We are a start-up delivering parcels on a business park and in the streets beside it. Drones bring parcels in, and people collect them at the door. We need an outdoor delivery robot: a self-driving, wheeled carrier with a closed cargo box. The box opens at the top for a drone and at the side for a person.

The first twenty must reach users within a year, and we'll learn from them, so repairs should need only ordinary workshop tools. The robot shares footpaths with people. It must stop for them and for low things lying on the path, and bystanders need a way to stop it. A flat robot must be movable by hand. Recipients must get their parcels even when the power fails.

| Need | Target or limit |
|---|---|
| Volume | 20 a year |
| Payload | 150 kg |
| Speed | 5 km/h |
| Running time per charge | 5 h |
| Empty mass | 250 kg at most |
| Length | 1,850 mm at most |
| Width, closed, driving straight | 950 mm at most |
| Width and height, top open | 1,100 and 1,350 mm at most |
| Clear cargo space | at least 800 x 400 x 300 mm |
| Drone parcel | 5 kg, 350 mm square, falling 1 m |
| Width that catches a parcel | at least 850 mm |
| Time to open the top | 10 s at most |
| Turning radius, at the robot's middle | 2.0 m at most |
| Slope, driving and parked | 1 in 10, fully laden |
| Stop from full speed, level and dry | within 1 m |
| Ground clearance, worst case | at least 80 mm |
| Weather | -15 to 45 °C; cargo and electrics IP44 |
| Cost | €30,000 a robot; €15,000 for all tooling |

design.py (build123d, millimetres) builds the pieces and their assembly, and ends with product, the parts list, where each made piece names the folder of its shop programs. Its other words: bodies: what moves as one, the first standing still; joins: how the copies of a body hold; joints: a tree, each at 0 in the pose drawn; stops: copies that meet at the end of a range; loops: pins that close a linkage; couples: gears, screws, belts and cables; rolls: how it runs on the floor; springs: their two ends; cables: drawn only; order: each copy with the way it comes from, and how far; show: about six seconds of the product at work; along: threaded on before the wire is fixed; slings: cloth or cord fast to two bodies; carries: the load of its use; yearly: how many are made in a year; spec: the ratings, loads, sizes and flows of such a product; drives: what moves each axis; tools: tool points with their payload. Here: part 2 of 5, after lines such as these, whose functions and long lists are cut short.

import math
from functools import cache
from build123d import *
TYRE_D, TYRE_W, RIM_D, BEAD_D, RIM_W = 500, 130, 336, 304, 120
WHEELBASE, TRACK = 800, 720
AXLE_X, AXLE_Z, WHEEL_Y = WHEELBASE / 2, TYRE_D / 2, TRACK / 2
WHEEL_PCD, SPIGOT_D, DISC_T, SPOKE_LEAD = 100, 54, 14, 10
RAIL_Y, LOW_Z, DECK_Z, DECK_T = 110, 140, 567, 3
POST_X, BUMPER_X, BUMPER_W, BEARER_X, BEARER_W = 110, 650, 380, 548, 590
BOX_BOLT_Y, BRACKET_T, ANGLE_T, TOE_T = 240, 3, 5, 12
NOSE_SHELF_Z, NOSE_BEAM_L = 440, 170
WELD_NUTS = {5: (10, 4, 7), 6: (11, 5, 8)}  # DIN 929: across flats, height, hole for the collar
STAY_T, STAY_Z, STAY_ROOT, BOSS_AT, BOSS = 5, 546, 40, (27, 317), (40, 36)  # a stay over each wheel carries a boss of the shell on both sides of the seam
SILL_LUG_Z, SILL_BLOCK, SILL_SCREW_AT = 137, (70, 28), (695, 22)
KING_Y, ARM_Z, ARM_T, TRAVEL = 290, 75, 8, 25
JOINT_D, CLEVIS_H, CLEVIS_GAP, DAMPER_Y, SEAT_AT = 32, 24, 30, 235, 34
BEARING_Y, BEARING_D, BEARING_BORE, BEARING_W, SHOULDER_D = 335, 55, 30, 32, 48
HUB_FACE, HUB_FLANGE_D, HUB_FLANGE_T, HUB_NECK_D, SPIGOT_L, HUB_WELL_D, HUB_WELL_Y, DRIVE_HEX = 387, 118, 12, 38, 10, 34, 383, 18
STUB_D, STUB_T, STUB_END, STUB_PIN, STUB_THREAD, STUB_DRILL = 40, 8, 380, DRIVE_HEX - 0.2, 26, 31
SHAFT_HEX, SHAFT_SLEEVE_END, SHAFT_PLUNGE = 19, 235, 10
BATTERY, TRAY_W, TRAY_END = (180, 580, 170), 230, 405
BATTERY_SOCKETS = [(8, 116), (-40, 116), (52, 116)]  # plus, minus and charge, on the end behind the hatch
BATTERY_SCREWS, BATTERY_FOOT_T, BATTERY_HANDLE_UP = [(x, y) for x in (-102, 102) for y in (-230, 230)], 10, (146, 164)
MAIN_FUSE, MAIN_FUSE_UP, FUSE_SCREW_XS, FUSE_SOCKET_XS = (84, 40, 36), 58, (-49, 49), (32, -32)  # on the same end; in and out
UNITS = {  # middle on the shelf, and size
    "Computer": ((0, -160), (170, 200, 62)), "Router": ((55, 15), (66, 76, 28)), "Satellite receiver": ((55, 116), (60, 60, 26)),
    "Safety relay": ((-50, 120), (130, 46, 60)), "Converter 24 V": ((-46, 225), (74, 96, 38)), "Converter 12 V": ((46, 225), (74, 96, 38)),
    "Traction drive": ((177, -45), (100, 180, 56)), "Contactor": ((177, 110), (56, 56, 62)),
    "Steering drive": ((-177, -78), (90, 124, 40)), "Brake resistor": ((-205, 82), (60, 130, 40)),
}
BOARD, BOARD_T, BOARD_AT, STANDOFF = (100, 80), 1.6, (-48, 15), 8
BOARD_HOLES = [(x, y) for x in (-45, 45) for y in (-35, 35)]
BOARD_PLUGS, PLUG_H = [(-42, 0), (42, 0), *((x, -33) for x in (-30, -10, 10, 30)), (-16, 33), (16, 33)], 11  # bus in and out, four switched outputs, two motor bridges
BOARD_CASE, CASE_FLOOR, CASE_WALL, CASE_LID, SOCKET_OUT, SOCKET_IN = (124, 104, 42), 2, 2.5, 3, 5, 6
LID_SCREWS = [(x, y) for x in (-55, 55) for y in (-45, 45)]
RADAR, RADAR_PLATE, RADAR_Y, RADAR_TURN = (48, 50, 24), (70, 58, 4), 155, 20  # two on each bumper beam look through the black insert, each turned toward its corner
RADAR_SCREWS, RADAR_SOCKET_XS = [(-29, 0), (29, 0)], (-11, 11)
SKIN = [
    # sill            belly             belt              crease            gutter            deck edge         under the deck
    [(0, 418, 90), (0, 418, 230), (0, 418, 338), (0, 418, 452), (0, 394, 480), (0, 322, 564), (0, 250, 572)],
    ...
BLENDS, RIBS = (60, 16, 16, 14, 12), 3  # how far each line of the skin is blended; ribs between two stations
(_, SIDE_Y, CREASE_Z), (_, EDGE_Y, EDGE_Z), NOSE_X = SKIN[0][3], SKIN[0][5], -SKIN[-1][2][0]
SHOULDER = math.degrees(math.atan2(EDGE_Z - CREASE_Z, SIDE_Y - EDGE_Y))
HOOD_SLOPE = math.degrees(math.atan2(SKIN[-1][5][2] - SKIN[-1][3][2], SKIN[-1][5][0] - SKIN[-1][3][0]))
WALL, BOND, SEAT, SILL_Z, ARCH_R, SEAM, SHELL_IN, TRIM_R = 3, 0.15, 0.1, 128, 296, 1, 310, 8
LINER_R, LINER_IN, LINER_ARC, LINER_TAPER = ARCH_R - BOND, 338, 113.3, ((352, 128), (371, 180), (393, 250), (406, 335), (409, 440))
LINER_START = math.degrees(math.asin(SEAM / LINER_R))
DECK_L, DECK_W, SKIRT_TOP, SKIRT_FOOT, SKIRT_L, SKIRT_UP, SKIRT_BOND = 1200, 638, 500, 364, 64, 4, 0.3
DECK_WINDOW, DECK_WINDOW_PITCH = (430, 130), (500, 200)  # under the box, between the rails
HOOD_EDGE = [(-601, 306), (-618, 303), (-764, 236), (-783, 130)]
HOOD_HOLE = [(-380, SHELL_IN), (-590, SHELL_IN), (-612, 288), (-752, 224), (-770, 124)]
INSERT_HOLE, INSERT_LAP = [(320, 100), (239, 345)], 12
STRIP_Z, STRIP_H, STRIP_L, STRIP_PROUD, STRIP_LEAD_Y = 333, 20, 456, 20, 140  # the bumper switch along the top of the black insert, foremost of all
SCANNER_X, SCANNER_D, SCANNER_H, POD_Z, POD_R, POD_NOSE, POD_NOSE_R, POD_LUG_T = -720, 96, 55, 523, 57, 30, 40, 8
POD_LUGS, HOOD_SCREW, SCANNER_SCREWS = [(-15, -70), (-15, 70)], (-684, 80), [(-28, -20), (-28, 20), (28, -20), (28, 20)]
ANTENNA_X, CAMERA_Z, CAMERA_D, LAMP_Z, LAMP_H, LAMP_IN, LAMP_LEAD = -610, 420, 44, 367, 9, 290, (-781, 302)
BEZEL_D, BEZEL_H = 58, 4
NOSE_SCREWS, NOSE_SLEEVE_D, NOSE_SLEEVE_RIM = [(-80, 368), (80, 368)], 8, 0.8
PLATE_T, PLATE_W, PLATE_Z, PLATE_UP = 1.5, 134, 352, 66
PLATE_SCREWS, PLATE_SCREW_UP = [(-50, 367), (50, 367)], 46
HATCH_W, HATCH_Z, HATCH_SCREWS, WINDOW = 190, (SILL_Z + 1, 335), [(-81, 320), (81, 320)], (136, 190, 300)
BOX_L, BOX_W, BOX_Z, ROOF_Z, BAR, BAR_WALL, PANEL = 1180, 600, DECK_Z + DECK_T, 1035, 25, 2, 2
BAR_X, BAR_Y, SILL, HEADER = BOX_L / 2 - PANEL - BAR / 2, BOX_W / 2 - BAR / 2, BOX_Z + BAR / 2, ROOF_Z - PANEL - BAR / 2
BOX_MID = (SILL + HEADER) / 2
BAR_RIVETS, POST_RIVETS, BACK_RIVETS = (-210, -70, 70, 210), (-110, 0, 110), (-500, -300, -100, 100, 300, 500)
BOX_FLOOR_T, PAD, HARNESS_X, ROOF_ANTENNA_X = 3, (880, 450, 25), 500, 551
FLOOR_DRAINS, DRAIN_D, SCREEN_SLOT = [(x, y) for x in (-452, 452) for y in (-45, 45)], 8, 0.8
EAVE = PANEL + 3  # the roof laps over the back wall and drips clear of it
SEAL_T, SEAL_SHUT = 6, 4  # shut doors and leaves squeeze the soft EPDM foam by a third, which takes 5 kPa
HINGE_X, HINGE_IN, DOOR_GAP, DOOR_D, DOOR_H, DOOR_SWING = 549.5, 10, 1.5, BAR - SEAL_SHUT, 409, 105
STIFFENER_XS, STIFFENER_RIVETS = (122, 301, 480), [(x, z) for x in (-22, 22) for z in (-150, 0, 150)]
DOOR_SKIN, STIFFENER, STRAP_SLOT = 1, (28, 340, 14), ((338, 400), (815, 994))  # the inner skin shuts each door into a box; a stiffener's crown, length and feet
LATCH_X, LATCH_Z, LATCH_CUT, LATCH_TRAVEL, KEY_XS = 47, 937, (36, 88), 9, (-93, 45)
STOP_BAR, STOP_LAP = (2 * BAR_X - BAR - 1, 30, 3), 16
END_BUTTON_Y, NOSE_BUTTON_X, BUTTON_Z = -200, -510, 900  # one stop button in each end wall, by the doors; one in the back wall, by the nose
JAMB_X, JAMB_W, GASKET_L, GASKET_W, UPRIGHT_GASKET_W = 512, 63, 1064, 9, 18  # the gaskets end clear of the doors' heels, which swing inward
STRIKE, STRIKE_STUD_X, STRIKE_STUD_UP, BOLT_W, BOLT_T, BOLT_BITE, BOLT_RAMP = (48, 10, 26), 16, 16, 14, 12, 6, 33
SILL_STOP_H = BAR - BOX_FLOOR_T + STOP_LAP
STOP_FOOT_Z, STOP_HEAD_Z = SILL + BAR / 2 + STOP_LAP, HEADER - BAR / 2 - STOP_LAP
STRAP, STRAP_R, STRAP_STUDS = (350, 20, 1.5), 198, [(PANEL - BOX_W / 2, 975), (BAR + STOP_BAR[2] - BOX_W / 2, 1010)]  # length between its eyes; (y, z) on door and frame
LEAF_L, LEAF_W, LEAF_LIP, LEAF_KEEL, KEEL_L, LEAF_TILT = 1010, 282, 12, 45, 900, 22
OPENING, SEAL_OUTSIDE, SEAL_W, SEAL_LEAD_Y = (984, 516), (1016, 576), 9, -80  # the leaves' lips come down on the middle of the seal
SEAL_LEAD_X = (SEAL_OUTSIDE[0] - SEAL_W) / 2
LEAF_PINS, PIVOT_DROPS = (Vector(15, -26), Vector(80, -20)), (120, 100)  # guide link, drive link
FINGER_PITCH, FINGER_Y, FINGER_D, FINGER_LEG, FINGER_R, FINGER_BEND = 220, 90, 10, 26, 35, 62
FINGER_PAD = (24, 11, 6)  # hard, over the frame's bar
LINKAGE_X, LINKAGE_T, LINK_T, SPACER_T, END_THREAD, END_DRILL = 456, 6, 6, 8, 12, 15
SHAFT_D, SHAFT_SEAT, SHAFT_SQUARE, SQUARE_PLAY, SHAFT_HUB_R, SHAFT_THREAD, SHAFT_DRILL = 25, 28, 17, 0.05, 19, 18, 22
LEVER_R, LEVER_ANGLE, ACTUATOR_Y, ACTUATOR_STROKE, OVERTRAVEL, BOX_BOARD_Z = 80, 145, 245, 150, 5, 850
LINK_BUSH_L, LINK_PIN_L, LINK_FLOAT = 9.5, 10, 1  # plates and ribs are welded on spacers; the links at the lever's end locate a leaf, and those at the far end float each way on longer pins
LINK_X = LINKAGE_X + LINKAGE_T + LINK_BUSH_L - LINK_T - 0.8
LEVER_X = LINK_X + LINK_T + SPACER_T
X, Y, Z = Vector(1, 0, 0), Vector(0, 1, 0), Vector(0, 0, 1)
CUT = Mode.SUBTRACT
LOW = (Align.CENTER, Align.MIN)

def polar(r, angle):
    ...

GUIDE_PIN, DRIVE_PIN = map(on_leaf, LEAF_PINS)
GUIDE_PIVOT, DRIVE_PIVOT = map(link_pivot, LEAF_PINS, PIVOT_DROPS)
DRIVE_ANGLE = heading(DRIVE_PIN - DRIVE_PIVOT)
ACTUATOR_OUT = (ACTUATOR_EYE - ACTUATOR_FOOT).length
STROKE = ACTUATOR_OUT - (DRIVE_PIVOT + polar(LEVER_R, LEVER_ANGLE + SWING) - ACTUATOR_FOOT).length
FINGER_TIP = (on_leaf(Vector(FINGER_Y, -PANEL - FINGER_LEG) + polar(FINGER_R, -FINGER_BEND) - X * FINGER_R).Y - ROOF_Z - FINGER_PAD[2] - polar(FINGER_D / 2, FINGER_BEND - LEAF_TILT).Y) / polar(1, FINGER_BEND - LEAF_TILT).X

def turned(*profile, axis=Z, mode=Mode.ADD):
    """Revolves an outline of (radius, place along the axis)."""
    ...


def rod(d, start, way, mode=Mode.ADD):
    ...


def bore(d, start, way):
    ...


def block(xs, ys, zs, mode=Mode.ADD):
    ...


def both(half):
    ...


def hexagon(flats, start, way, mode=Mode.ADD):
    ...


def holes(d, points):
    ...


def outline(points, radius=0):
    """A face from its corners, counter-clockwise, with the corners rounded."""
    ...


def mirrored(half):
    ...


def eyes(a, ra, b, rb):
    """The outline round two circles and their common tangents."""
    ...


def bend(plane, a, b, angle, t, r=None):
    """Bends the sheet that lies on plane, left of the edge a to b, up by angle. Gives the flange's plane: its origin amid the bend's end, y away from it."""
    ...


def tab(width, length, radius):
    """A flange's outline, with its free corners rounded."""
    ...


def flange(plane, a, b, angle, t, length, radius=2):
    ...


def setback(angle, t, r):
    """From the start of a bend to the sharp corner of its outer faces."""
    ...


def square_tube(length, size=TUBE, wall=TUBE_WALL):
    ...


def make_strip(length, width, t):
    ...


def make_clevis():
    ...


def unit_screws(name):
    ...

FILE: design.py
def fork(at, way, across):
    """The yoke of a universal joint whose middle is at; its base lies toward way."""
    rod(46, at + way * 16, way * 10)
    for s in (1, -1):
        with BuildSketch(Plane(at + across * s * 15, x_dir=way, z_dir=across * s)) as ear:
            Circle(10)
            Rectangle(20, 20, align=(Align.MIN, Align.CENTER))
            Circle(5.03, mode=CUT)
        extrude(ear.sketch, 6)


def make_inner_yoke():
    with BuildPart() as yoke:
        fork(Y * RAIL_Y, -Y, X)
        rod(32, (0, 58, 0), Y * (RAIL_Y - 80))
        hexagon(DRIVE_HEX, (0, 58, 0), Y * 25, CUT)
    return yoke.part


def make_half_shaft():
    """The sleeve, in whose hexagon the slider plunges."""
    start = RAIL_Y + 20
    with BuildPart() as shaft:
        fork(Y * RAIL_Y, Y, Z)
        rod(28, (0, start, 0), Y * (SHAFT_SLEEVE_END - start))
        hexagon(SHAFT_HEX + 0.06, (0, SHAFT_SLEEVE_END, 0), -Y * (60 + SHAFT_PLUNGE), CUT)
    return shaft.part


def make_half_shaft_slider():
    start = KING_Y - 20
    with BuildPart() as slider:
        fork(Y * KING_Y, -Y, Z)
        rod(28, (0, start, 0), Y * (SHAFT_SLEEVE_END + SHAFT_PLUNGE - start))
        hexagon(SHAFT_HEX, (0, start, 0), Y * (SHAFT_SLEEVE_END - 60 - start))
    return slider.part


def make_outer_yoke():
    with BuildPart() as yoke:
        fork(Y * KING_Y, Y, X)
        rod(STUB_D, (0, KING_Y + 20, 0), Y * (BEARING_Y - KING_Y - 20))
        hexagon(DRIVE_HEX - 0.1, (0, BEARING_Y, 0), Y * (STUB_END - BEARING_Y))
        bore(10, (0, STUB_END, 0), -Y * 26)
    return yoke.part


def make_cross():
    with BuildPart() as cross:
        for way in (X, Z):
            rod(10, -way * 21, way * 42)
            rod(13, -way * 14.9, way * 29.8)
    return cross.part


# Wheels, about z, the outer face up
def make_rim():
    edge, seat, lip, face = RIM_W / 2, BEAD_D / 2, RIM_D / 2, HUB_FACE - WHEEL_Y
    with BuildPart() as rim:
        for a in range(SPOKE_LEAD, 360, 72):
            with BuildSketch(Plane.XY.offset(face + 8).rotated((0, 0, a))):
                for s in (1, -1):
                    add(outline([(26, s * 2), (60, s * 4), (lip - 6, s * 7), (lip - 8, s * 23), (60, s * 13.5), (26, s * 12)]))
            extrude(amount=edge - face - 8)
            with BuildSketch(Plane.XY.offset(face + 8).rotated((0, 0, a + 36))):
                add(outline([(58, -4), (seat - 2, -3), (seat - 2, 3), (58, 4)]))  # the sunken spoke between two pairs
            extrude(amount=8)
        turned((0, edge), (0, face + 22), (33, face + 22), (70, edge), mode=CUT)  # the dish
        turned((seat, 0), (lip, 0), (lip, edge - 10), (seat, edge - 10), mode=CUT)
        turned((SPIGOT_D / 2, face), (66, face), (66, face + DISC_T), (36, face + DISC_T), (33, face + 22), (SPIGOT_D / 2, face + 22))
        turned((lip, edge), (lip - 8, edge), (seat - 5, edge - 12), (seat - 5, 30), (seat - 20, 20), (seat - 20, -5), (seat - 5, -18), (seat - 5, 10 - edge), (lip - 8, -edge), (lip, -edge), (lip, 10 - edge),
               (seat, 10 - edge), (seat, -16), (seat - 15, -3), (seat - 15, 18), (seat, 28), (seat, edge - 10), (lip, edge - 10))  # 12 x 4 inch drop-centre barrel
        turned((0, face), (SPIGOT_D / 2 + 2, face), (SPIGOT_D / 2, face + 2), (SPIGOT_D / 2, edge), (0, edge), mode=CUT)
        for a in range(0, 360, 90):
            bore(13, polar(WHEEL_PCD / 2, a), Z * edge)
            bore(25, polar(WHEEL_PCD / 2, a) + Z * (face + DISC_T), Z * 30)
    return rim.part


def make_tyre():
    crown, side, seat, bead = TYRE_D / 2, TYRE_W / 2, BEAD_D / 2, RIM_W / 2 - 10
    outside = [(RIM_D / 2 + 1, bead), (177, side - 4), (196, side), (220, side - 8), (237, side - 24), (246.5, 21)]
    inside = [(seat + 22, bead - 6), (196, side - 8), (224, side - 26), (crown - 15, 17)]
    with BuildPart() as tyre:
        with BuildSketch(Plane.XZ):
            with BuildLine():
                for wall, top in ((outside, crown), (inside, crown - 13)):
                    Spline(*mirrored(wall)[:len(wall)], (top, 0), *mirrored(wall)[len(wall):])
                for s in (1, -1):
                    Polyline(*((r, s * z) for r, z in (inside[0], (seat, bead - 12), (seat, bead), outside[0])))
            make_face()
        revolve(axis=Axis.Z)
        for z, floor in ((-24, crown - 9), (0, crown - 6), (24, crown - 9)):
            turned((floor, z - 2), (crown + 1, z - 3), (crown + 1, z + 3), (floor, z + 2), mode=CUT)
        with PolarLocations(crown, 48):
            with Locations((0, 0, -38), (0, 0, 38)):
                Box(26, 2.5, 16, mode=CUT)  # shoulder sipes
    return tyre.part


def make_centre_cap():
    with BuildPart() as cap:
        turned((0, 4), (22, 4), (30, 2), (30, 0), (SPIGOT_D / 2 + 0.04, 0), (SPIGOT_D / 2 + 0.04, -8), (SPIGOT_D / 2 - 0.5, -9), (SPIGOT_D / 2 - 2, -9), (SPIGOT_D / 2 - 2, 1), (0, 2))
    return cap.part


def make_wheel_bolt():
    with BuildPart() as bolt:
        turned((0, -26), (6, -26), (6, 0), (10.5, 0), (10.5, 2), (0, 2))
        hexagon(17, (0, 0, 2), Z * 11)
    return bolt.part


# Shell
def blended(points, per):
    """Points on the smooth curve that a row of corners guides."""
    p = [points[0] * 2 - points[1], *points, points[-1] * 2 - points[-2]]
    weights = [((1 - t) ** 3, 3 * t**3 - 6 * t * t + 4, -3 * t**3 + 3 * t * t + 3 * t + 1, t**3) for t in (i / per for i in range(per))]
    return [sum((q * (f / 6) for q, f in zip(p[k:k + 4], w)), Vector()) for k in range(len(points) - 1) for w in weights] + [points[-1]]


@cache
def skin_ribs():
    """The skin from the tail along the +y side, round the nose, to the middle of the -y side: ribs of (point, outward normal)."""
    stations = [[(-x, y, z) for x, y, z in s] for s in SKIN[:0:-1]] + SKIN + [[(x, -y, z) for x, y, z in s] for s in SKIN[-2::-1]]
    ribs = []
    for s in ([Vector(p) for p in s] for s in stations):
        eased = [p + (q - p) * min(d / max((q - p).length, 1), 1 / 3) for a, p, b, d in zip(s, s[1:], s[2:], BLENDS) for q in (a, p, b)]
        ribs.append(blended([s[0], *eased, s[-1]], 2))
    net = list(zip(*(blended(list(rail), RIBS) for rail in zip(*ribs))))

    def at(i, j):
        return net[min(max(i, 0), len(net) - 1)][min(max(j, 0), len(net[0]) - 1)]

    return [[(at(i, j), (at(i + 1, j) - at(i - 1, j)).cross(at(i, j + 1) - at(i, j - 1)).normalized()) for j in range(len(net[0]))] for i in range(len(net))]


MIDDLE = (len(SKIN) - 1) * RIBS
END_RIBS, SIDE_RIBS = (MIDDLE + 5 * RIBS, 3 * MIDDLE - 5 * RIBS), (MIDDLE - 7 * RIBS, MIDDLE + 7 * RIBS)


def skin_curves(span, offset):
    """The ribs of a span, moved outward by offset; the first and the last lie square to x."""
    ribs = [[p + n * offset for p, n in rib] for rib in skin_ribs()[span[0]:span[1] + 1]]
    for k, end in ((0, span[0]), (-1, span[1])):
        ribs[k] = [Vector(skin_ribs()[end][10][0].X, p.Y, p.Z) for p in ribs[k]]
    return [Edge.make_spline(rib, parameters=list(range(len(rib)))) for rib in ribs]


@cache
def skin(span, outer, inner):
    """A wall that lies between two offsets of the skin."""
    pairs = zip(skin_curves(span, outer), skin_curves(span, inner))
    return Solid.make_loft([Wire([a, Edge.make_line(a @ 1, b @ 1), b, Edge.make_line(b @ 0, a @ 0)]) for a, b in pairs])


def side_screws():
    """Where the camera plate's and the hatch's screws meet the +y side, and the way out there."""
    up, out = Vector(0, -polar(1, SHOULDER).X, polar(1, SHOULDER).Y), Vector(0, polar(1, SHOULDER).Y, polar(1, SHOULDER).X)
    return [*((Vector(x, SIDE_Y, CREASE_Z) + up * PLATE_SCREW_UP, out) for x, _ in PLATE_SCREWS), *((Vector(x, SIDE_Y, z), Y) for x, z in PLATE_SCREWS + HATCH_SCREWS)]


def hood_screws():
    x, y = HOOD_SCREW
    gutter, out = Vector(SKIN[-1][4]), Vector(-polar(1, HOOD_SLOPE).Y, 0, polar(1, HOOD_SLOPE).X)
    return [(Vector(x, s * y, gutter.Z + (x - gutter.X) * math.tan(math.radians(HOOD_SLOPE))), out) for s in (-1, 1)]


def pod_outline(more=0.0):
    return eyes((0, 0), POD_R + more, (-POD_NOSE, 0), POD_NOSE_R + more)


@cache
def hood_hole():
    return (outline(mirrored(HOOD_HOLE), TRIM_R) + Pos(SCANNER_X, 0) * pod_outline(1.5)).face()


@cache
def hood_outline():
    return (outline(mirrored(HOOD_EDGE), TRIM_R) - Pos(SCANNER_X, 0) * pod_outline(1)).face()


@cache
def insert_outline(lap=0):
    (low_y, low_z), (top_y, top_z) = INSERT_HOLE
    return outline([(low_y + lap, low_z), (top_y + lap, top_z + lap), (-top_y - lap, top_z + lap), (-low_y - lap, low_z)], TRIM_R)


def window():
    return outline([(x, z) for x, zs in zip(both(WINDOW[0] / 2), (WINDOW[1:], WINDOW[:0:-1])) for z in zs], TRIM_R)


def make_end_shell():
    with BuildPart() as shell:
        add(skin(END_RIBS, 0, -WALL))
        block((-NOSE_X - 10, -AXLE_X - SEAM), both(SIDE_Y + 10), (SILL_Z, ROOF_Z), Mode.INTERSECT)  # a seam over each axle lets every piece leave its forming tool
        bore(2 * ARCH_R, (-AXLE_X, -TRACK, AXLE_Z), Y * 2 * TRACK)
        extrude(Plane.XY.offset(NOSE_SHELF_Z) * hood_hole(), 200, Z, mode=CUT)
        extrude(Plane.YZ.offset(-NOSE_X - 10) * insert_outline(), 200, X, mode=CUT)
        for d, y, z in [(CAMERA_D + 1, 0, CAMERA_Z), *((NOSE_SLEEVE_D + 2, y, z) for y, z in NOSE_SCREWS), *((6, y, LAMP_Z) for y in both(LAMP_LEAD[1]))]:
            bore(d, (-NOSE_X - 1, y, z), X * 40)
    return shell.part


def make_side_panel():
    with BuildPart() as panel:
        add(skin(SIDE_RIBS, 0, -WALL))
        block(both(AXLE_X - SEAM), (SHELL_IN, SIDE_Y + 10), (SILL_Z, ROOF_Z), Mode.INTERSECT)
        for x in both(AXLE_X):
            bore(2 * ARCH_R, (x, 0, AXLE_Z), Y * TRACK)
        with BuildSketch(Plane.XZ.offset(-SIDE_Y - 1)):
            add(window())
            with Locations((0, CAMERA_Z)):
                Circle(CAMERA_D / 2 + 0.5)
        extrude(amount=12, mode=CUT)
        for at, out in side_screws():
            bore(6, at + out, -out * 6)
    return panel.part


def make_hood():
    with BuildPart() as hood:
        add(skin(END_RIBS, BOND + WALL, BOND))
        extrude(Plane.XY.offset(NOSE_SHELF_Z) * hood_outline(), 200, Z, mode=Mode.INTERSECT)
        for at, out in hood_screws():
            bore(5, at - out * 2, out * 8)
    return hood.part


def make_bumper_insert():
    with BuildPart() as insert:
        add(skin(END_RIBS, -WALL - BOND, -2 * WALL - BOND))
        extrude(Plane.YZ.offset(-NOSE_X - 10) * insert_outline(INSERT_LAP), 200, X, mode=Mode.INTERSECT)
        block((-NOSE_X - 10, 0), both(SIDE_Y), (0, SILL_Z), CUT)
        bore(6, (-NOSE_X, STRIP_LEAD_Y, STRIP_Z), X * 20)
    return insert.part


def insert_hole(at):
    """For a heat-set M5 insert, from below."""
    bore(6, at, Z * 10)


def make_sill_block():
    """Bonded behind the bumper insert, and screwed to the sill lug"""
    (width, high), (x, y) = SILL_BLOCK, SILL_SCREW_AT
    with BuildPart() as boss:
        with BuildSketch(Plane.YZ.offset(12 - x)):
            with Locations((0, SILL_LUG_Z)):
                Rectangle(width, high, align=LOW)
        extrude(until=Until.NEXT, dir=-X, target=skin(END_RIBS, -WALL - BOND, -2 * WALL - 2 * BOND))
        block((-NOSE_X, boss.part.bounding_box().min.X + 2), both(width), (0, ROOF_Z), CUT)  # blunts its upper edge
        for side in both(y):
            insert_hole((-x, side, SILL_LUG_Z))
    return boss.part


def fender_boss(span, x):
    """Bonded under the fender beside the seam, and screwed to the fender stay"""
    with BuildPart() as boss:
        with BuildSketch(Plane.XY.offset(STAY_Z)):
            with Locations((x, BOSS_AT[1])):
                RectangleRounded(*BOSS, 4)
        extrude(until=Until.NEXT, target=skin(span, 0, -WALL - BOND))
        insert_hole((x, BOSS_AT[1], STAY_Z))
    return boss.part


def mirror_image(part):
    with BuildPart() as image:
        add(mirror(part, Plane.XZ, mode=Mode.PRIVATE))
    return image.part


@cache
def make_right_end_boss():
    return fender_boss(END_RIBS, -AXLE_X - BOSS_AT[0])


def make_left_end_boss():
    return mirror_image(make_right_end_boss())


@cache
def make_right_side_boss():
    return fender_boss(SIDE_RIBS, -AXLE_X + BOSS_AT[0])


def make_left_side_boss():
    return mirror_image(make_right_side_boss())


@cache
def make_right_lamp():
    with BuildPart() as lamp:
        add(skin(END_RIBS, 2, 0.2))
        block((-NOSE_X, -AXLE_X - ARCH_R + 18), (LAMP_IN, SIDE_Y + 5), (LAMP_Z - LAMP_H / 2, LAMP_Z + LAMP_H / 2), Mode.INTERSECT)
    return lamp.part


def make_left_lamp():
    return mirror_image(make_right_lamp())


def liner_arc():
    """Half an arch, about its axle: from low on the -x side up to the seam."""
    r, foot = LINER_R, LINER_START + LINER_ARC
    with BuildSketch(Plane(origin=(0, 0, 0), x_dir=Z.rotate(Axis.Y, -foot), z_dir=X.rotate(Axis.Y, 180 - foot))) as section:
        add(outline([(r - WALL, LINER_IN), (r, LINER_IN), (r, SIDE_Y - 1), (r - WALL, SIDE_Y - 1)]))
    revolve(section.sketch, Axis.Y, LINER_ARC)


def make_side_liner():
    with BuildPart() as liner:
        liner_arc()
    return liner.part


@cache
def make_right_liner():
    """Its outer edge follows the end shell's cheek."""
    top = AXLE_Z + LINER_R - 8
    with BuildPart() as liner:
        liner_arc()
        with BuildSketch(Plane.YZ):
            add(outline([(y, z - AXLE_Z) for y, z in [*LINER_TAPER, (SIDE_Y - 1, top), (SIDE_Y + 5, top), (SIDE_Y + 5, LINER_TAPER[0][1])]]))
        extrude(amount=-ARCH_R, mode=CUT)
    return liner.part


def make_left_liner():
    return mirror_image(make_right_liner())


def make_camera_plate():
    t, turn = PLATE_T, 90 - SHOULDER
    top = CREASE_Z + setback(turn, SEAT, 0) - setback(turn, 0, t)
    with BuildPart() as plate:
        with BuildSketch(Plane((0, SIDE_Y + SEAT, 0), x_dir=-X, z_dir=Y)) as face:
            with Locations(Location((0, top), 180)):
                add(tab(PLATE_W, top - PLATE_Z, 12))
            holes(CAMERA_D + 1, [(0, CAMERA_Z)])
        extrude(amount=t)
        flange(face.workplanes[0], (PLATE_W / 2, top), (-PLATE_W / 2, top), -turn, t, PLATE_UP, 12)
        for at, out in side_screws()[:4]:
            bore(5.5, at, out * 3)
    return plate.part


def make_hatch():
    with BuildPart() as hatch:
        with BuildSketch():
            with Locations((0, HATCH_Z[0])):
                RectangleRounded(HATCH_W, HATCH_Z[1] - HATCH_Z[0], 12, align=LOW)
            holes(5.5, HATCH_SCREWS)
        extrude(amount=PLATE_T)
    return hatch.part


def make_switch_bezel():
    """The right side's hatch is an open frame, so that a hand reaches the switches without a tool"""
    with BuildPart() as bezel:
        add(make_hatch())
        extrude(window(), PLATE_T, Z, mode=CUT)
    return bezel.part


def make_deck():
    with BuildPart() as deck:
        with BuildSketch():
            RectangleRounded(DECK_L, DECK_W, 22)
            holes(10, box_bolts())
            holes(44, [(HARNESS_X, 0)])
            with GridLocations(*DECK_WINDOW_PITCH, 2, 3):
                RectangleRounded(*DECK_WINDOW, 15, mode=CUT)
        extrude(amount=DECK_T)
    return deck.part


def make_deck_skirt():
    """Carries the deck's edge down the shoulder. It is bonded to the side panel and comes off with it; y points down the slope."""
    with BuildPart() as skirt:
        with BuildSketch():
            add(outline([(-SKIRT_TOP / 2, 0), (SKIRT_TOP / 2, 0), (SKIRT_FOOT / 2, SKIRT_L), (-SKIRT_FOOT / 2, SKIRT_L)], 1))
        extrude(amount=WALL)
    return skirt.part


def make_camera_bezel():
    inside, outside = CAMERA_D / 2 + 0.5, BEZEL_D / 2
    with BuildPart() as bezel:
        turned((inside, 0), (outside, 0), (outside, BEZEL_H - 1), (outside - 1, BEZEL_H), (outside - 2.5, BEZEL_H), (inside, 1.2))
    return bezel.part


def make_scanner_pod():
    """About the scanner's axis, standing on the nose bracket; two posts carry the hood."""
    high, shift = POD_Z - NOSE_SHELF_Z, Vector(SCANNER_X, 0, NOSE_SHELF_Z)
    posts = [(at - shift + out * BOND, out) for at, out in hood_screws()]
    under = Plane(posts[0][0], z_dir=posts[0][1])
    with BuildPart() as pod:
        for at, _ in posts:
            extrude(eyes((at.X, at.Y), 7, (at.X + 6, at.Y), 7), high + 40, Z)
            extrude(eyes((at.X, at.Y), 2.5, (at.X - 12, at.Y / 2), 2.5), high + 40, Z)
        split(bisect_by=under, keep=Keep.BOTTOM)
        extrude(pod_outline(), high + 40, Z)
        split(bisect_by=under.offset(WALL), keep=Keep.BOTTOM)
        extrude(pod_outline(), high, Z)
        for at, out in posts:
            bore(3.2, at, -out * 13)
        for x, y in POD_LUGS:
            extrude(eyes((x, y), 9, (x, y / 2), 16), POD_LUG_T, Z)
            bore(5.5, (x, y, 0), Z * POD_LUG_T)
        bore(SCANNER_D + 4, (0, 0, high), Z * 40)
        extrude(pod_outline(-4), high - 5, Z, mode=CUT)
        bore(24, (0, 0, 0), Z * high)
        for x, y in SCANNER_SCREWS:
            bore(4.5, (x, y, 0), Z * high)
    return pod.part


def make_scanner():
    r, h = SCANNER_D / 2, SCANNER_H
    with BuildPart() as scanner:
        turned((0, -18), (8, -18), (8, 0), (r, 0), (r, 12), (r - 1, 13), (r - 1, h - 14), (r, h - 13), (r, h - 5), (r - 5, h), (0, h))
        for x, y in SCANNER_SCREWS:
            bore(4, (x, y, 0), Z * 9)
    return scanner.part


def make_camera():
    with BuildPart() as camera:
        turned((0, -16), (8, -16), (8, 0), (CAMERA_D / 2, 0), (CAMERA_D / 2, 5), (CAMERA_D / 2 - 2, 7), (0, 7))
    return camera.part


def make_camera_dome():
    with BuildPart() as dome:
        with Locations((0, 0, -10)):
            Sphere(24)
        split(bisect_by=Plane.XY.offset(7))
    return dome.part


def make_antenna():
    with BuildPart() as antenna:
        turned((0, -12), (6, -12), (6, 0), (36, 0), (36, 10), (26, 22), (0, 24))
    return antenna.part


def make_bumper_switch():
    """Its foot follows the insert, and its crown the nose."""
    with BuildPart() as foot:
        add(skin(END_RIBS, 0, -WALL))
        block((-NOSE_X - 10, SCANNER_X), both(STRIP_L / 2), (STRIP_Z - STRIP_H / 2, STRIP_Z + STRIP_H / 2), Mode.INTERSECT)
    with BuildPart() as strip:
        extrude(foot.faces().sort_by(SortBy.AREA)[-2:].sort_by(Axis.X)[-1], WALL + STRIP_PROUD, -X)
        fillet(strip.edges().filter_by(lambda edge: edge.length > STRIP_L / 2).sort_by(Axis.X)[:2], 8)
    return strip.part


# Battery and electronics
def make_battery():
    """Its plugs, its fuse and its handle lie behind the hatch, and its feet are screwed from below."""
    length, width, high = BATTERY
    with BuildPart() as battery:
        with BuildSketch():
            RectangleRounded(length, width, 8)
        extrude(amount=high)
        for x, y in BATTERY_SCREWS:
            block((0, math.copysign(111, x)), (y - 25, y + 25), (0, BATTERY_FOOT_T))
            bore(6, (x, y, 0), Z * BATTERY_FOOT_T)
        for x, z in BATTERY_SOCKETS:
            rod(20, (x, -width / 2, z), -Y * 8)
        for x in FUSE_SCREW_XS:
            bore(4, (x, -width / 2, MAIN_FUSE_UP), Y * 8)
        block(both(65), (-width / 2, -width / 2 - 36), BATTERY_HANDLE_UP)
        block(both(53), (-width / 2, -width / 2 - 26), BATTERY_HANDLE_UP, CUT)
    return battery.part


def make_main_fuse():
    length, width, high = MAIN_FUSE
    with BuildPart() as holder:
        with BuildSketch():
            RectangleRounded(length + 28, width, 3)
            holes(4.5, [(x, 0) for x in FUSE_SCREW_XS])
        extrude(amount=3)
        with BuildSketch():
            RectangleRounded(length, width, 4)
        extrude(amount=high)
        for x in FUSE_SOCKET_XS:
            rod(14, (x, 0, high), Z * 5)
    return holder.part


def make_radar():
    """Looks along z; its two sockets point up."""
    width, high, deep = RADAR
    with BuildPart() as radar:
        with BuildSketch():
            RectangleRounded(RADAR_PLATE[0], 20, 3)
            holes(4.5, RADAR_SCREWS)
        extrude(amount=3)
        with BuildSketch():
            RectangleRounded(width, high, 5)
        extrude(amount=deep)
        for x in RADAR_SOCKET_XS:
            rod(14, (x, high / 2, deep / 2), Y * 5)
    return radar.part


PORTS = {"Computer": 11, "Router": 2, "Satellite receiver": 2, "Safety relay": 10, "Converter 24 V": 4, "Converter 12 V": 2, "Traction drive": 10, "Contactor": 4, "Steering drive": 2, "Brake resistor": 1}


def sockets(name):
    """The sockets on a unit's lid, from its middle; the safety relay has four more between its two rows."""
    (_, width, high), n = UNITS[name][1], PORTS[name]
    if name in ("Contactor", "Safety relay"):
        rows = [Vector(26 * k - 6.5 * (n - 2), y, high) for k in range(n // 2) for y in both(13)]
        return rows + [(a + b) / 2 for a, b in zip(rows[::2], rows[3::2]) if name == "Safety relay"]
    return [Vector(0, (k - (n - 1) / 2) * (width - 20) / max(n - 1, 1), high) for k in range(n)]


def make_unit(name):
    (x0, y0), (length, width, high) = UNITS[name]
    with BuildPart() as unit:
        with BuildSketch():
            RectangleRounded(length, width + 28, 3)
            holes(4.5, [(x - x0, y - y0) for x, y in unit_screws(name)])
        extrude(amount=3)
        with BuildSketch():
            RectangleRounded(length, width, 4)
        extrude(amount=high)
        if length > 70 and name != "Safety relay" or name == "Brake resistor":
            for x in range(16, int(length / 2) - 5, 8):
                for s in (1, -1):
                    block((s * x, s * (x + 4.5)), both(width), (high - 9, high), CUT)  # cooling fins
        for at in sockets(name):
            rod(14, at, Z * 5)
    return unit.part


def make_controller_board():
    with BuildPart() as board:
        with BuildSketch():
            RectangleRounded(*BOARD, 3)
            holes(3.2, BOARD_HOLES)
        extrude(amount=BOARD_T)
    return board.part


def make_board_case():
    """The standoffs clamp its floor, and their thread sealant shuts its holes."""
    length, width, high = BOARD_CASE
    with BuildPart() as case:
        with BuildSketch():
            RectangleRounded(length, width, 7)
            holes(3.2, BOARD_HOLES)
        extrude(amount=CASE_FLOOR)
        with BuildSketch(Plane.XY.offset(CASE_FLOOR)):
            RectangleRounded(length, width, 7)
            RectangleRounded(length - 2 * CASE_WALL, width - 2 * CASE_WALL, 7 - CASE_WALL, mode=CUT)
            with Locations(*LID_SCREWS):
                Circle(5.5)
        extrude(amount=high - CASE_FLOOR)
        for x, y in LID_SCREWS:
            bore(4, (x, y, high), -Z * 12)
    return case.part


def make_case_lid():
    """A sealed socket stands over each plug of the board; those not in use are capped. Its gasket isn't drawn"""
    with BuildPart() as lid:
        with BuildSketch():
            RectangleRounded(*BOARD_CASE[:2], 7)
            holes(4.5, LID_SCREWS)
        extrude(amount=CASE_LID)
        for x, y in BOARD_PLUGS:
            rod(14, (x, y, -SOCKET_IN), Z * (SOCKET_IN + CASE_LID + SOCKET_OUT))
    return lid.part


def make_panel_fitting(head_d, head_h, deep, d=22):
    """A switch or socket with a threaded neck; its collar seats on z = 0."""
    with BuildPart() as fitting:
        turned((0, -deep), (d / 2 - 1, -deep), (d / 2, 1 - deep), (d / 2, 0), (head_d / 2, 0), (head_d / 2, head_h - 1), (head_d / 2 - 1, head_h), (0, head_h))
    return fitting.part


def make_isolator():
    with BuildPart() as isolator:
        add(make_panel_fitting(52, 14, 24))
        block(both(6), both(24), (14, 32))
    return isolator.part


def make_release_knob():
    with BuildPart() as knob:
        add(make_panel_fitting(28, 5, 24))
        turned((0, 5), (6, 5), (6, 18), (15, 21), (15, 28), (12, 31), (0, 31))
    return knob.part


def make_key_lock():
    with BuildPart() as lock:
        add(make_panel_fitting(19, 5, 34, 12))
        block(both(0.8), both(4), (2, 5), CUT)
    return lock.part


def make_stop_body():
    with BuildPart() as body:
        turned((0, -13), (11, -13), (11, 0), (14.75, 0), (14.75, 10), (13.75, 11), (9, 11), (9, 20), (19, 20), (20, 22), (20, 30), (17, 36), (11, 39), (0, 39))
    return body.part


def make_stop_contacts():
    with BuildPart() as contacts:
        block(both(14.75), both(14.75), (-19, -13))
        block(both(10), both(19), (-47, -19))
    return contacts.part


# Cargo box
def box_bolts():
    return [(x, y) for x in (-BEARER_X, 0, BEARER_X) for y in both(BOX_BOLT_Y)]


def make_bar(length, drilled, aside=HINGE_IN - BAR / 2):
    """A frame bar along x; drilled lists (diameter, x, way), each through the wall that looks that way. Holes along z lie aside of the middle."""
    with BuildPart() as bar:
        square_tube(length, BAR, BAR_WALL)
        for d, x, way in drilled:
            bore(d, X * x + way * BAR / 2 + Y * aside * abs(way.Z), -way * BAR_WALL)
    return bar.part


def make_sill_bar():
    return make_bar(2 * BAR_X + BAR, [*((8.3, x, way) for x in both(HINGE_X) for way in (Z, -Z)), *((12.2, x, way) for x in KEY_XS for way in (Y, -Y))])


def make_header_bar():
    return make_bar(2 * BAR_X + BAR, [(8.3, x, -Z) for x in both(HINGE_X)])


def make_back_bar():
    return make_bar(2 * BAR_X + BAR, [(4.1, x, Y) for x in BACK_RIVETS])


def make_end_bar():
    return make_bar(2 * BAR_Y - BAR, [(4.1, x, Y) for x in BAR_RIVETS])


def make_corner_bar():
    return make_bar(HEADER - SILL - BAR, [(4.1, x, Y) for x in POST_RIVETS])


def make_back_corner_bar():
    """Takes the rivets of an end wall and of the back wall."""
    return make_bar(HEADER - SILL - BAR, [(4.1, x, way) for x in POST_RIVETS for way in (Y, Z)], 0)


def make_mullion():
    """Stands between the stops, behind the doors' seam"""
    return make_bar(STOP_HEAD_Z - STOP_FOOT_Z, [])


def end_rivets():
    return [*((y, z - BOX_MID) for y in BAR_RIVETS for z in (SILL, HEADER)), *((y, z) for y in both(BAR_Y) for z in POST_RIVETS)]


def back_rivets():
    return [*((x, z - BOX_MID) for x in BACK_RIVETS for z in (SILL, HEADER)), *((x, z) for x in both(BAR_X) for z in POST_RIVETS)]


def make_wall(width, rivets, button=None):
    with BuildPart() as wall:
        with BuildSketch():
            RectangleRounded(width, HEADER - SILL + BAR - 0.4, 1)
            holes(4.2, rivets)
            if button:
                holes(22.3, [(button, BUTTON_Z - BOX_MID)])  # for a 22 mm stop button
        extrude(amount=PANEL)
    return wall.part


def make_front_wall():
    return make_wall(BOX_W, end_rivets(), -END_BUTTON_Y)  # its own x runs along -y


def make_rear_wall():
    return make_wall(BOX_W, end_rivets(), END_BUTTON_Y)


def make_back_wall():
    return make_wall(BOX_L, back_rivets(), -NOSE_BUTTON_X)


def make_box_floor():
    with BuildPart() as floor:
        with BuildSketch():
            Rectangle(2 * BAR_X - BAR, 2 * BAR_Y - BAR)
            holes(10, box_bolts())
            holes(22.3, [(HARNESS_X, 0)])
            holes(DRAIN_D, FLOOR_DRAINS)
        extrude(amount=BOX_FLOOR_T)
    return floor.part


def make_drain_screen():
    """Lets water out, and no wire of 1 mm in"""
    with BuildPart() as screen:
        with BuildSketch():
            Circle(9)
            with GridLocations(0, 2 * SCREEN_SLOT, 1, 5):
                Rectangle(DRAIN_D, SCREEN_SLOT, mode=CUT)
        extrude(amount=0.5)
    return screen.part


def make_roof():
    with BuildPart() as roof:
        with BuildSketch():
            with Locations((0, EAVE / 2)):
                RectangleRounded(BOX_L, BOX_W + EAVE, 2)
            RectangleRounded(*OPENING, 5, mode=CUT)
            with GridLocations(OPENING[0] - 35, 0, 2, 1):
                RectangleRounded(35, 2 * (BAR_Y + 1) - BAR, 3, mode=CUT)  # the links pass here
            holes(12.2, [(ROOF_ANTENNA_X, 0)])
            holes(4, [(SEAL_LEAD_X, SEAL_LEAD_Y)])  # for the seal's lead; the seal covers it
        extrude(amount=PANEL)
    return roof.part


def make_roof_seal():
    """A safety edge all round the opening: a finger under any lip of a leaf presses it."""
    with BuildPart() as seal:
        with BuildSketch():
            RectangleRounded(*SEAL_OUTSIDE, 2)
            RectangleRounded(*(size - 2 * SEAL_W for size in SEAL_OUTSIDE), 1, mode=CUT)
        extrude(amount=SEAL_T)
    return seal.part


def make_linkage_plate():
    with BuildPart() as plate:
        with BuildSketch():
            ear, side, step = BAR_Y - BAR / 2, BAR_Y - BAR / 2 - STOP_BAR[2] - 0.3, HEADER - BAR / 2 + 0.3
            half = [(62, BOX_BOARD_Z - 50), (62, 890), (110, 910), (side, 910), (side, step), (ear, step), (ear, HEADER + 9), (252, HEADER + 9), (238, 1000)]
            add(outline([*half, *((-y, z) for y, z in half[::-1])]))
            holes(6, [(s * GUIDE_PIVOT.X, GUIDE_PIVOT.Y) for s in (1, -1)])
            holes(SHAFT_SEAT, [(s * DRIVE_PIVOT.X, DRIVE_PIVOT.Y) for s in (1, -1)])
            holes(3, [(y, BOX_BOARD_Z + z) for y, z in BOARD_HOLES])
        extrude(amount=LINKAGE_T)
    return plate.part


def make_link(length, near_r, far_r, far_hole, near_hole=None):
    with BuildPart() as link:
        with BuildSketch():
            Rectangle(length, 14, align=(Align.MIN, Align.CENTER))
            Circle(near_r)
            with Locations((length, 0)):
                Circle(far_r)
            holes(far_hole, [(length, 0)])
            holes(near_hole, [(0, 0)]) if near_hole else Rectangle(SHAFT_SQUARE + SQUARE_PLAY, SHAFT_SQUARE + SQUARE_PLAY, mode=CUT)
        extrude(amount=LINK_T)
    return link.part


def make_guide_link():
    return make_link((GUIDE_PIN - GUIDE_PIVOT).length, 10, 10, 10, 10)

def make_drive_link():
    return make_link((DRIVE_PIN - DRIVE_PIVOT).length, SHAFT_HUB_R, 10, 10)


def make_lever():
    """Its square lies as the drive link's."""
    eye = tuple(polar(LEVER_R, LEVER_ANGLE - DRIVE_ANGLE))[:2]
    with BuildPart() as lever:
        with BuildSketch():
            add(eyes((0, 0), SHAFT_HUB_R, eye, 10))
            Rectangle(SHAFT_SQUARE + SQUARE_PLAY, SHAFT_SQUARE + SQUARE_PLAY, mode=CUT)
            holes(6, [eye])
        extrude(amount=LINK_T)
    return lever.part


def make_lever_spacer():
    with BuildPart() as spacer:
        with BuildSketch():
            Circle(SHAFT_HUB_R)
            Circle(SHAFT_D / 2 - 0.25, mode=CUT)
        extrude(amount=SPACER_T)
    return spacer.part


SHAFT_SHOULDERS = (-LINK_X - LINK_FLOAT, LINK_X)
SHAFT_ENDS = (SHAFT_SHOULDERS[0] - LINK_T + 0.5, LEVER_X + LINK_T - 1)  # short of the washers, so that these clamp links and lever


def make_cross_shaft():
    with BuildPart() as shaft:
        rod(SHAFT_D, (0, 0, SHAFT_SHOULDERS[0]), Z * (SHAFT_SHOULDERS[1] - SHAFT_SHOULDERS[0]))
        block(both(SHAFT_SQUARE / 2), both(SHAFT_SQUARE / 2), SHAFT_ENDS)
        for end, way in zip(SHAFT_ENDS, (Z, -Z)):
            bore(8, (0, 0, end), way * SHAFT_THREAD)
            bore(6.8, (0, 0, end), way * SHAFT_DRILL)
    return shaft.part


def make_leaf():
    """Its top face lies on z = 0, its inner edge along x. The four corner reliefs are welded shut and ground"""
    t, x, (near, far) = PANEL, LEAF_L / 2 - 2 * PANEL, (2 * PANEL, LEAF_W - 2 * PANEL)
    lip = LEAF_LIP - 2 * t
    with BuildPart() as leaf:
        with BuildSketch(Plane.XY.offset(-t)) as top:
            add(outline([(-x, near), (x, near), (x, far), (-x, far)]))
            holes(5.5, [(k * FINGER_PITCH, FINGER_Y) for k in range(-2, 3)])
        extrude(amount=t)
        for a, b in (((x, near), (x, far)), ((x, far), (-x, far)), ((-x, far), (-x, near))):
            flange(top.workplanes[0], a, b, -90, t, lip)
        with BuildSketch(bend(top.workplanes[0], (-x, near), (x, near), -90, t)):
            half = [(x, 0), (x, lip), (KEEL_L / 2, lip), (KEEL_L / 2 - 10, LEAF_KEEL - 2 * t)]
            add(outline([*half, *((-u, v) for u, v in half[::-1])]))
        extrude(amount=t)
    return leaf.part


def make_leaf_rib():
    with BuildPart() as rib:
        with BuildSketch():
            add(outline([(5, -PANEL), (5, -37), (92, -31), (140, -11), (LEAF_W - 12, -8), (LEAF_W - 12, -PANEL)]))
            holes(6, LEAF_PINS)
        extrude(amount=LINKAGE_T)
    return rib.part


def make_rest_finger():
    """Hangs from the leaf's underside and curls toward -y."""
    with BuildPart() as finger:
        with BuildLine(Plane.YZ):
            leg = Line((0, 0), (0, -FINGER_LEG))
            curl = JernArc(leg @ 1, leg % 1, FINGER_R, -FINGER_BEND)
            Line(curl @ 1, curl @ 1 + curl % 1 * FINGER_TIP)
        with BuildSketch():
            Circle(FINGER_D / 2)
        sweep()
        bore(5, (0, 0, 0), -Z * END_THREAD)
        bore(4.2, (0, 0, 0), -Z * END_DRILL)
    return finger.part


def make_finger_pad():
    return make_strip(*FINGER_PAD)


def make_actuator_clevis():
    return make_clevis()


ACTUATOR_IN = ACTUATOR_OUT - STROKE - OVERTRAVEL  # a leaf shuts on its seal before the ram is home


def make_actuator_housing():
    """About its rear pin, along z."""
    top = ACTUATOR_IN - 18
    with BuildPart() as housing:
        with BuildSketch(Plane.XY.offset(16)):
            with Locations((0, -19)):
                SlotCenterToCenter(38, 44, rotation=90)
        extrude(amount=30)
        rod(20, (0.2 - CLEVIS_GAP / 2, 0, 0), X * (CLEVIS_GAP - 0.4))
        block(both(10), both(9), (0, 16))
        bore(8.1, (-CLEVIS_GAP, 0, 0), X * 2 * CLEVIS_GAP)
        rod(33, (0, 0, 46), Z * (top - 46))
        rod(34, (0, -38, 46), Z * 58)  # motor
        rod(20, (0, -38, 31), -X * 32)  # hand release, reached through a door
        bore(27, (0, 0, top - 30 - ACTUATOR_STROKE), Z * (ACTUATOR_STROKE + 10))
        bore(20.1, (0, 0, top - 30), Z * 30)
    return housing.part


def make_actuator_rod():
    nut = ACTUATOR_OUT - 18 - 30 - ACTUATOR_STROKE
    with BuildPart() as ram:
        turned((0, nut), (13.45, nut), (13.45, nut + 10), (10, nut + 10), (10, ACTUATOR_OUT + 8), (8, ACTUATOR_OUT + 10), (0, ACTUATOR_OUT + 10))
        bore(8.1, (-20, 0, ACTUATOR_OUT), X * 40)
    return ram.part


@cache
def make_rear_door():
    """About its hinge rod, half way up."""
    t, (free, heel), half = PANEL, (DOOR_GAP - HINGE_X + 2 * PANEL, HINGE_IN - 2 * PANEL), DOOR_H / 2 - 2 * PANEL
    corners = [(free, -half), (heel, -half), (heel, half), (free, half)]
    with BuildPart() as door:
        with BuildSketch(Plane((0, -HINGE_IN, 0), x_dir=X, z_dir=Y)) as face:
            add(outline(corners))
            with Locations((LATCH_X - HINGE_X, BOX_MID - LATCH_Z)):
                RectangleRounded(*LATCH_CUT, 3, mode=CUT)
            holes(3.3, [(x + dx - HINGE_X, z) for x in STIFFENER_XS for dx, z in STIFFENER_RIVETS])
        extrude(amount=t)
        for a, b in zip(corners, corners[1:] + corners[:1]):
            flange(face.workplanes[0], a, b, 90, t, DOOR_D - DOOR_SKIN - 2 * t, 1)
        bore(8.2, (0, 0, -DOOR_H), Z * 2 * DOOR_H)
    return door.part


def make_front_door():
    with BuildPart() as door:
        add(mirror(make_rear_door(), Plane.YZ, mode=Mode.PRIVATE))
    return door.part


def make_door_stiffener():
    """A hat whose feet lie on z = 0."""
    t, (crown, length, foot), high = DOOR_SKIN, STIFFENER, DOOR_D - PANEL - DOOR_SKIN
    with BuildPart() as hat:
        with BuildSketch(Plane.XY.offset(high - t)) as top:
            Rectangle(crown - 4 * t, length)
        extrude(amount=t)
        for s in (1, -1):
            side = bend(top.workplanes[0], (s * (crown / 2 - 2 * t), -s * length / 2), (s * (crown / 2 - 2 * t), s * length / 2), -90, t)
            with BuildSketch(side):
                Rectangle(length, high - 4 * t, align=LOW)
            extrude(amount=t)
            flange(side, (length / 2, high - 4 * t), (-length / 2, high - 4 * t), 90, t, foot)
        for x, y in STIFFENER_RIVETS:
            bore(3.3, (x, y, 0), Z * t)
    return hat.part


def make_door_skin():
    """Welded on the door's four flanges, 1 mm in from their outside; x is counted from the doors' seam, y from half their height."""
    (near, far), (low, high) = STRAP_SLOT
    with BuildPart() as sheet:
        with BuildSketch():
            with Locations(((DOOR_GAP + HINGE_X + HINGE_IN) / 2, 0)):
                RectangleRounded(HINGE_X + HINGE_IN - DOOR_GAP - 2, DOOR_H - 2, 3)
            with Locations((LATCH_X, LATCH_Z - BOX_MID)):
                RectangleRounded(LATCH_BODY[0] + 2, LATCH_BODY[1] + 2, 4, mode=CUT)
            with Locations(((near + far) / 2, low - BOX_MID)):
                RectangleRounded(far - near, high - low, 8, align=LOW, mode=CUT)
        extrude(amount=DOOR_SKIN / 2, both=True)
    return sheet.part


def make_hinge_rod():
    with BuildPart() as hinge:
        rod(8, (0, 0, 0), Z * (HEADER + BAR / 2 - BAR_WALL - 1 - BOX_Z))
    return hinge.part


LATCH_BODY, LATCH_DEEP, LATCH_SCREWS = (48, 100), 51, [(0, -34), (0, 2)]


def make_latch_pull():
    """The flush pull, on the door's face; y points into the box."""
    with BuildPart() as pull:
        with BuildSketch(Plane.XZ):
            RectangleRounded(46, 98, 5)
        extrude(amount=2.5)
        with BuildSketch(Plane.XZ):
            RectangleRounded(LATCH_CUT[0] - 0.6, LATCH_CUT[1] - 0.6, 3)
        extrude(amount=-16)
        with BuildSketch(Plane.XZ.offset(2.5)):
            RectangleRounded(30, 80, 3)
        extrude(amount=-2, mode=CUT)
        block(both(13), (-2.5, 12), (-27, -4), CUT)  # finger well
        for x, z in LATCH_SCREWS:
            bore(4, (x, 16, z), -Y * 12)
    return pull.part


BOLT_Y, BOLT_TOP = BAR + STOP_BAR[2] + STRIKE[1] + 0.2, STOP_HEAD_Z + BOLT_BITE - LATCH_Z


def make_latch_body():
    with BuildPart() as body:
        with BuildSketch(Plane.XZ.offset(-PANEL)):
            RectangleRounded(*LATCH_BODY, 4)
        extrude(amount=-LATCH_DEEP)
        block(both(LATCH_CUT[0] / 2), (0, 16.5), both(LATCH_CUT[1] / 2), CUT)
        block(both(BOLT_W / 2 + 0.1), (BOLT_Y - 0.1, BOLT_Y + BOLT_T + 0.1), (20, 60), CUT)
        block(both(BOLT_W / 2 + 3.1), (BOLT_Y - 0.1, BOLT_Y + BOLT_T + 0.1), (16 - LATCH_TRAVEL, 22), CUT)
        for x, z in LATCH_SCREWS:
            bore(4.5, (x, 16, z), Y * LATCH_DEEP)
    return body.part


def make_latch_bolt():
    drop = (BOLT_T - 0.6) * math.tan(math.radians(BOLT_RAMP))
    with BuildPart() as bolt:
        with BuildSketch(Plane.YZ):
            add(outline([(BOLT_Y, 22), (BOLT_Y + BOLT_T, 22), (BOLT_Y + BOLT_T, BOLT_TOP - drop), (BOLT_Y + 0.6, BOLT_TOP), (BOLT_Y, BOLT_TOP)]))
        extrude(amount=BOLT_W / 2, both=True)
        block(both(BOLT_W / 2 + 3), (BOLT_Y, BOLT_Y + BOLT_T), (16, 22))
    return bolt.part


def make_strike():
    """Behind the door stop, its lower edge on z = 0; the bolt's ramp runs up its lead-in."""
    width, t, high = STRIKE
    with BuildPart() as strike:
        with BuildSketch(Plane.YZ):
            add(outline([(0, 6 * math.tan(math.radians(BOLT_RAMP))), (6, 0), (t, 0), (t, high), (0, high)]))
        extrude(amount=width / 2, both=True)
        for x in both(STRIKE_STUD_X):
            bore(7, (x, 0, STRIKE_STUD_UP), Y * t)
    return strike.part


def make_door_stop():
    """Hangs behind the header; y points down."""
    length, width, t = STOP_BAR
    with BuildPart() as stop:
        with BuildSketch():
            RectangleRounded(length, width, 1)
            with Locations(*((x, -width / 2) for x in both(LINKAGE_X + LINKAGE_T / 2))):
                Rectangle(LINKAGE_T + 0.6, width - STOP_LAP, align=LOW, mode=CUT)  # for the linkage plates' ears
            with Locations(*((x, width / 2) for x in both(LATCH_X))):
                RectangleRounded(BOLT_W + 6, 2 * (BOLT_BITE + 1), 1, mode=CUT)  # the bolts meet only their strikes
        extrude(amount=t)
    return stop.part


def make_sill_stop():
    """Stands on the floor behind the sill; y points down."""
    with BuildPart() as stop:
        with BuildSketch():
            RectangleRounded(STOP_BAR[0], SILL_STOP_H, 1)
            holes(12.5, [(x, SILL_STOP_H / 2 + BOX_FLOOR_T - BAR / 2) for x in KEY_XS])
        extrude(amount=STOP_BAR[2])
    return stop.part


def make_jamb_stop():
    """Laps behind a corner bar, between the stops."""
    return make_strip(JAMB_W, STOP_HEAD_Z - STOP_FOOT_Z, STOP_BAR[2])


def make_door_gasket():
    """The doors' inner skins shut on two of these and on three upright ones, which ring each door."""
    return make_strip(GASKET_L, GASKET_W, SEAL_T)


def make_upright_gasket():
    return make_strip(UPRIGHT_GASKET_W, HEADER - SILL - BAR - 2 * GASKET_W, SEAL_T)


def make_seam_seal():
    """A safety edge: what it meets before the leaves are shut turns them back."""
    return make_strip(LEAF_L - 4 * PANEL, LEAF_LIP - 2 * PANEL, SEAL_T)


def make_door_strap():
    """Hangs in a loop between its two studs while the door is shut."""
    (length, width, t), ((near, low), (far, high)) = STRAP, STRAP_STUDS
    r = (far - near) / 2
    fold = (low + high + math.pi * r - length) / 2
    with BuildPart() as strap:
        with BuildSketch(Plane.YZ):
            with Locations((near + r + t / 2, fold)):
                Circle(r + t / 2)
                Circle(r - t / 2, mode=CUT)
                Rectangle(3 * r, 2 * r, align=LOW, mode=CUT)
            for y, z in STRAP_STUDS:
                with Locations((y + t / 2, fold)):
                    Rectangle(t, z + 10 - fold, align=LOW)
        extrude(amount=width / 2, both=True)
        for y, z in STRAP_STUDS:
            bore(7, (0, y, z), Y * t)
    return strap.part


def make_cargo_pad():
    return make_strip(*PAD)


# Standard parts
def make_cap_screw(d, length):
    head = {3: 5.5, 4: 7, 5: 8.5, 6: 10, 8: 13, 10: 16}[d]
    with BuildPart() as screw:
        turned((0, -length), (d / 2 - 0.5, -length), (d / 2, 0.5 - length), (d / 2, 0), (head / 2, 0), (head / 2, 0.9 * d), (head / 2 - 0.1 * d, d), (0, d))
        hexagon({3: 2.5, 4: 3, 5: 4, 6: 5, 8: 6, 10: 8}[d], (0, 0, d), -Z * 0.55 * d, CUT)
    return screw.part


def make_button_screw(length):
    with BuildPart() as screw:
        turned((0, -length), (2, -length), (2.5, 0.5 - length), (2.5, 0), (4.75, 0), (4.75, 0.4), (4.3, 1.1), (3.2, 2.1), (1.9, 2.75), (0, 2.75))
        hexagon(3, (0, 0, 2.75), -Z * 1.8, CUT)
    return screw.part


def make_tapping_screw():
    with BuildPart() as screw:
        turned((0, -13), (0.4, -13), (2.1, -9.6), (2.1, 0), (4, 0), (4, 2), (2.6, 3.5), (0, 3.5))
    return screw.part


def make_shoulder_screw(length):
    with BuildPart() as screw:
        turned((0, -6), (3, -6), (3, 0), (4, 0), (4, length), (6.5, length), (6.5, length + 4.5), (0, length + 4.5))
        hexagon(4, (0, 0, length + 4.5), -Z * 3, CUT)
    return screw.part


def make_nut(d, flats, high, collar=0):
    with BuildPart() as nut:
        hexagon(flats, (0, 0, 0), Z * high)
        if collar:
            rod(flats - 1, (0, 0, high), Z * collar)
        bore(d, (0, 0, 0), Z * (high + collar))
    return nut.part


def make_weld_nut(d):
    flats, high, hole = WELD_NUTS[d]
    with BuildPart() as nut:
        hexagon(flats, (0, 0, 0), Z * high)
        rod(hole - 0.1, (0, 0, 0), -Z * 0.8)
        bore(d, (0, 0, -0.8), Z * (high + 0.8))
    return nut.part


def make_set_screw():
    with BuildPart() as screw:
        turned((0, -6), (1.9, -6), (2.5, -5.4), (2.5, 0), (0, 0))
        hexagon(2.5, (0, 0, 0), -Z * 2, CUT)
    return screw.part


def make_heat_set_insert():
    with BuildPart() as insert:
        turned((2.5, -8), (3, -8), (3, 0), (2.5, 0))
    return insert.part


def make_nose_sleeve():
    """Takes the screw's clamping force past the plastic."""
    r, long = NOSE_SLEEVE_D / 2, WALL + SEAT
    with BuildPart() as sleeve:
        turned((2.65, -long), (r, -long), (r, 0), (8, 0), (8, NOSE_SLEEVE_RIM), (2.65, NOSE_SLEEVE_RIM))
    return sleeve.part


def make_ring(inside, outside, t):
    with BuildPart() as ring:
        turned((inside / 2, 0), (outside / 2, 0), (outside / 2, t), (inside / 2, t))
    return ring.part


CLIP_T = 1  # ring thickness
CLIP_LUG = 3.3  # height of the lugs, across the ring
CLIP_B = 1.8  # ring's width opposite the gap
CLIP_HOLE = 1.7  # plier holes
CLIP_WIDE = 3.4  # width of a lug, along the ring
CLIP_GROOVE = 11.5  # groove diameter
CLIP_GAP = 3.3  # gap between the lugs, fitted
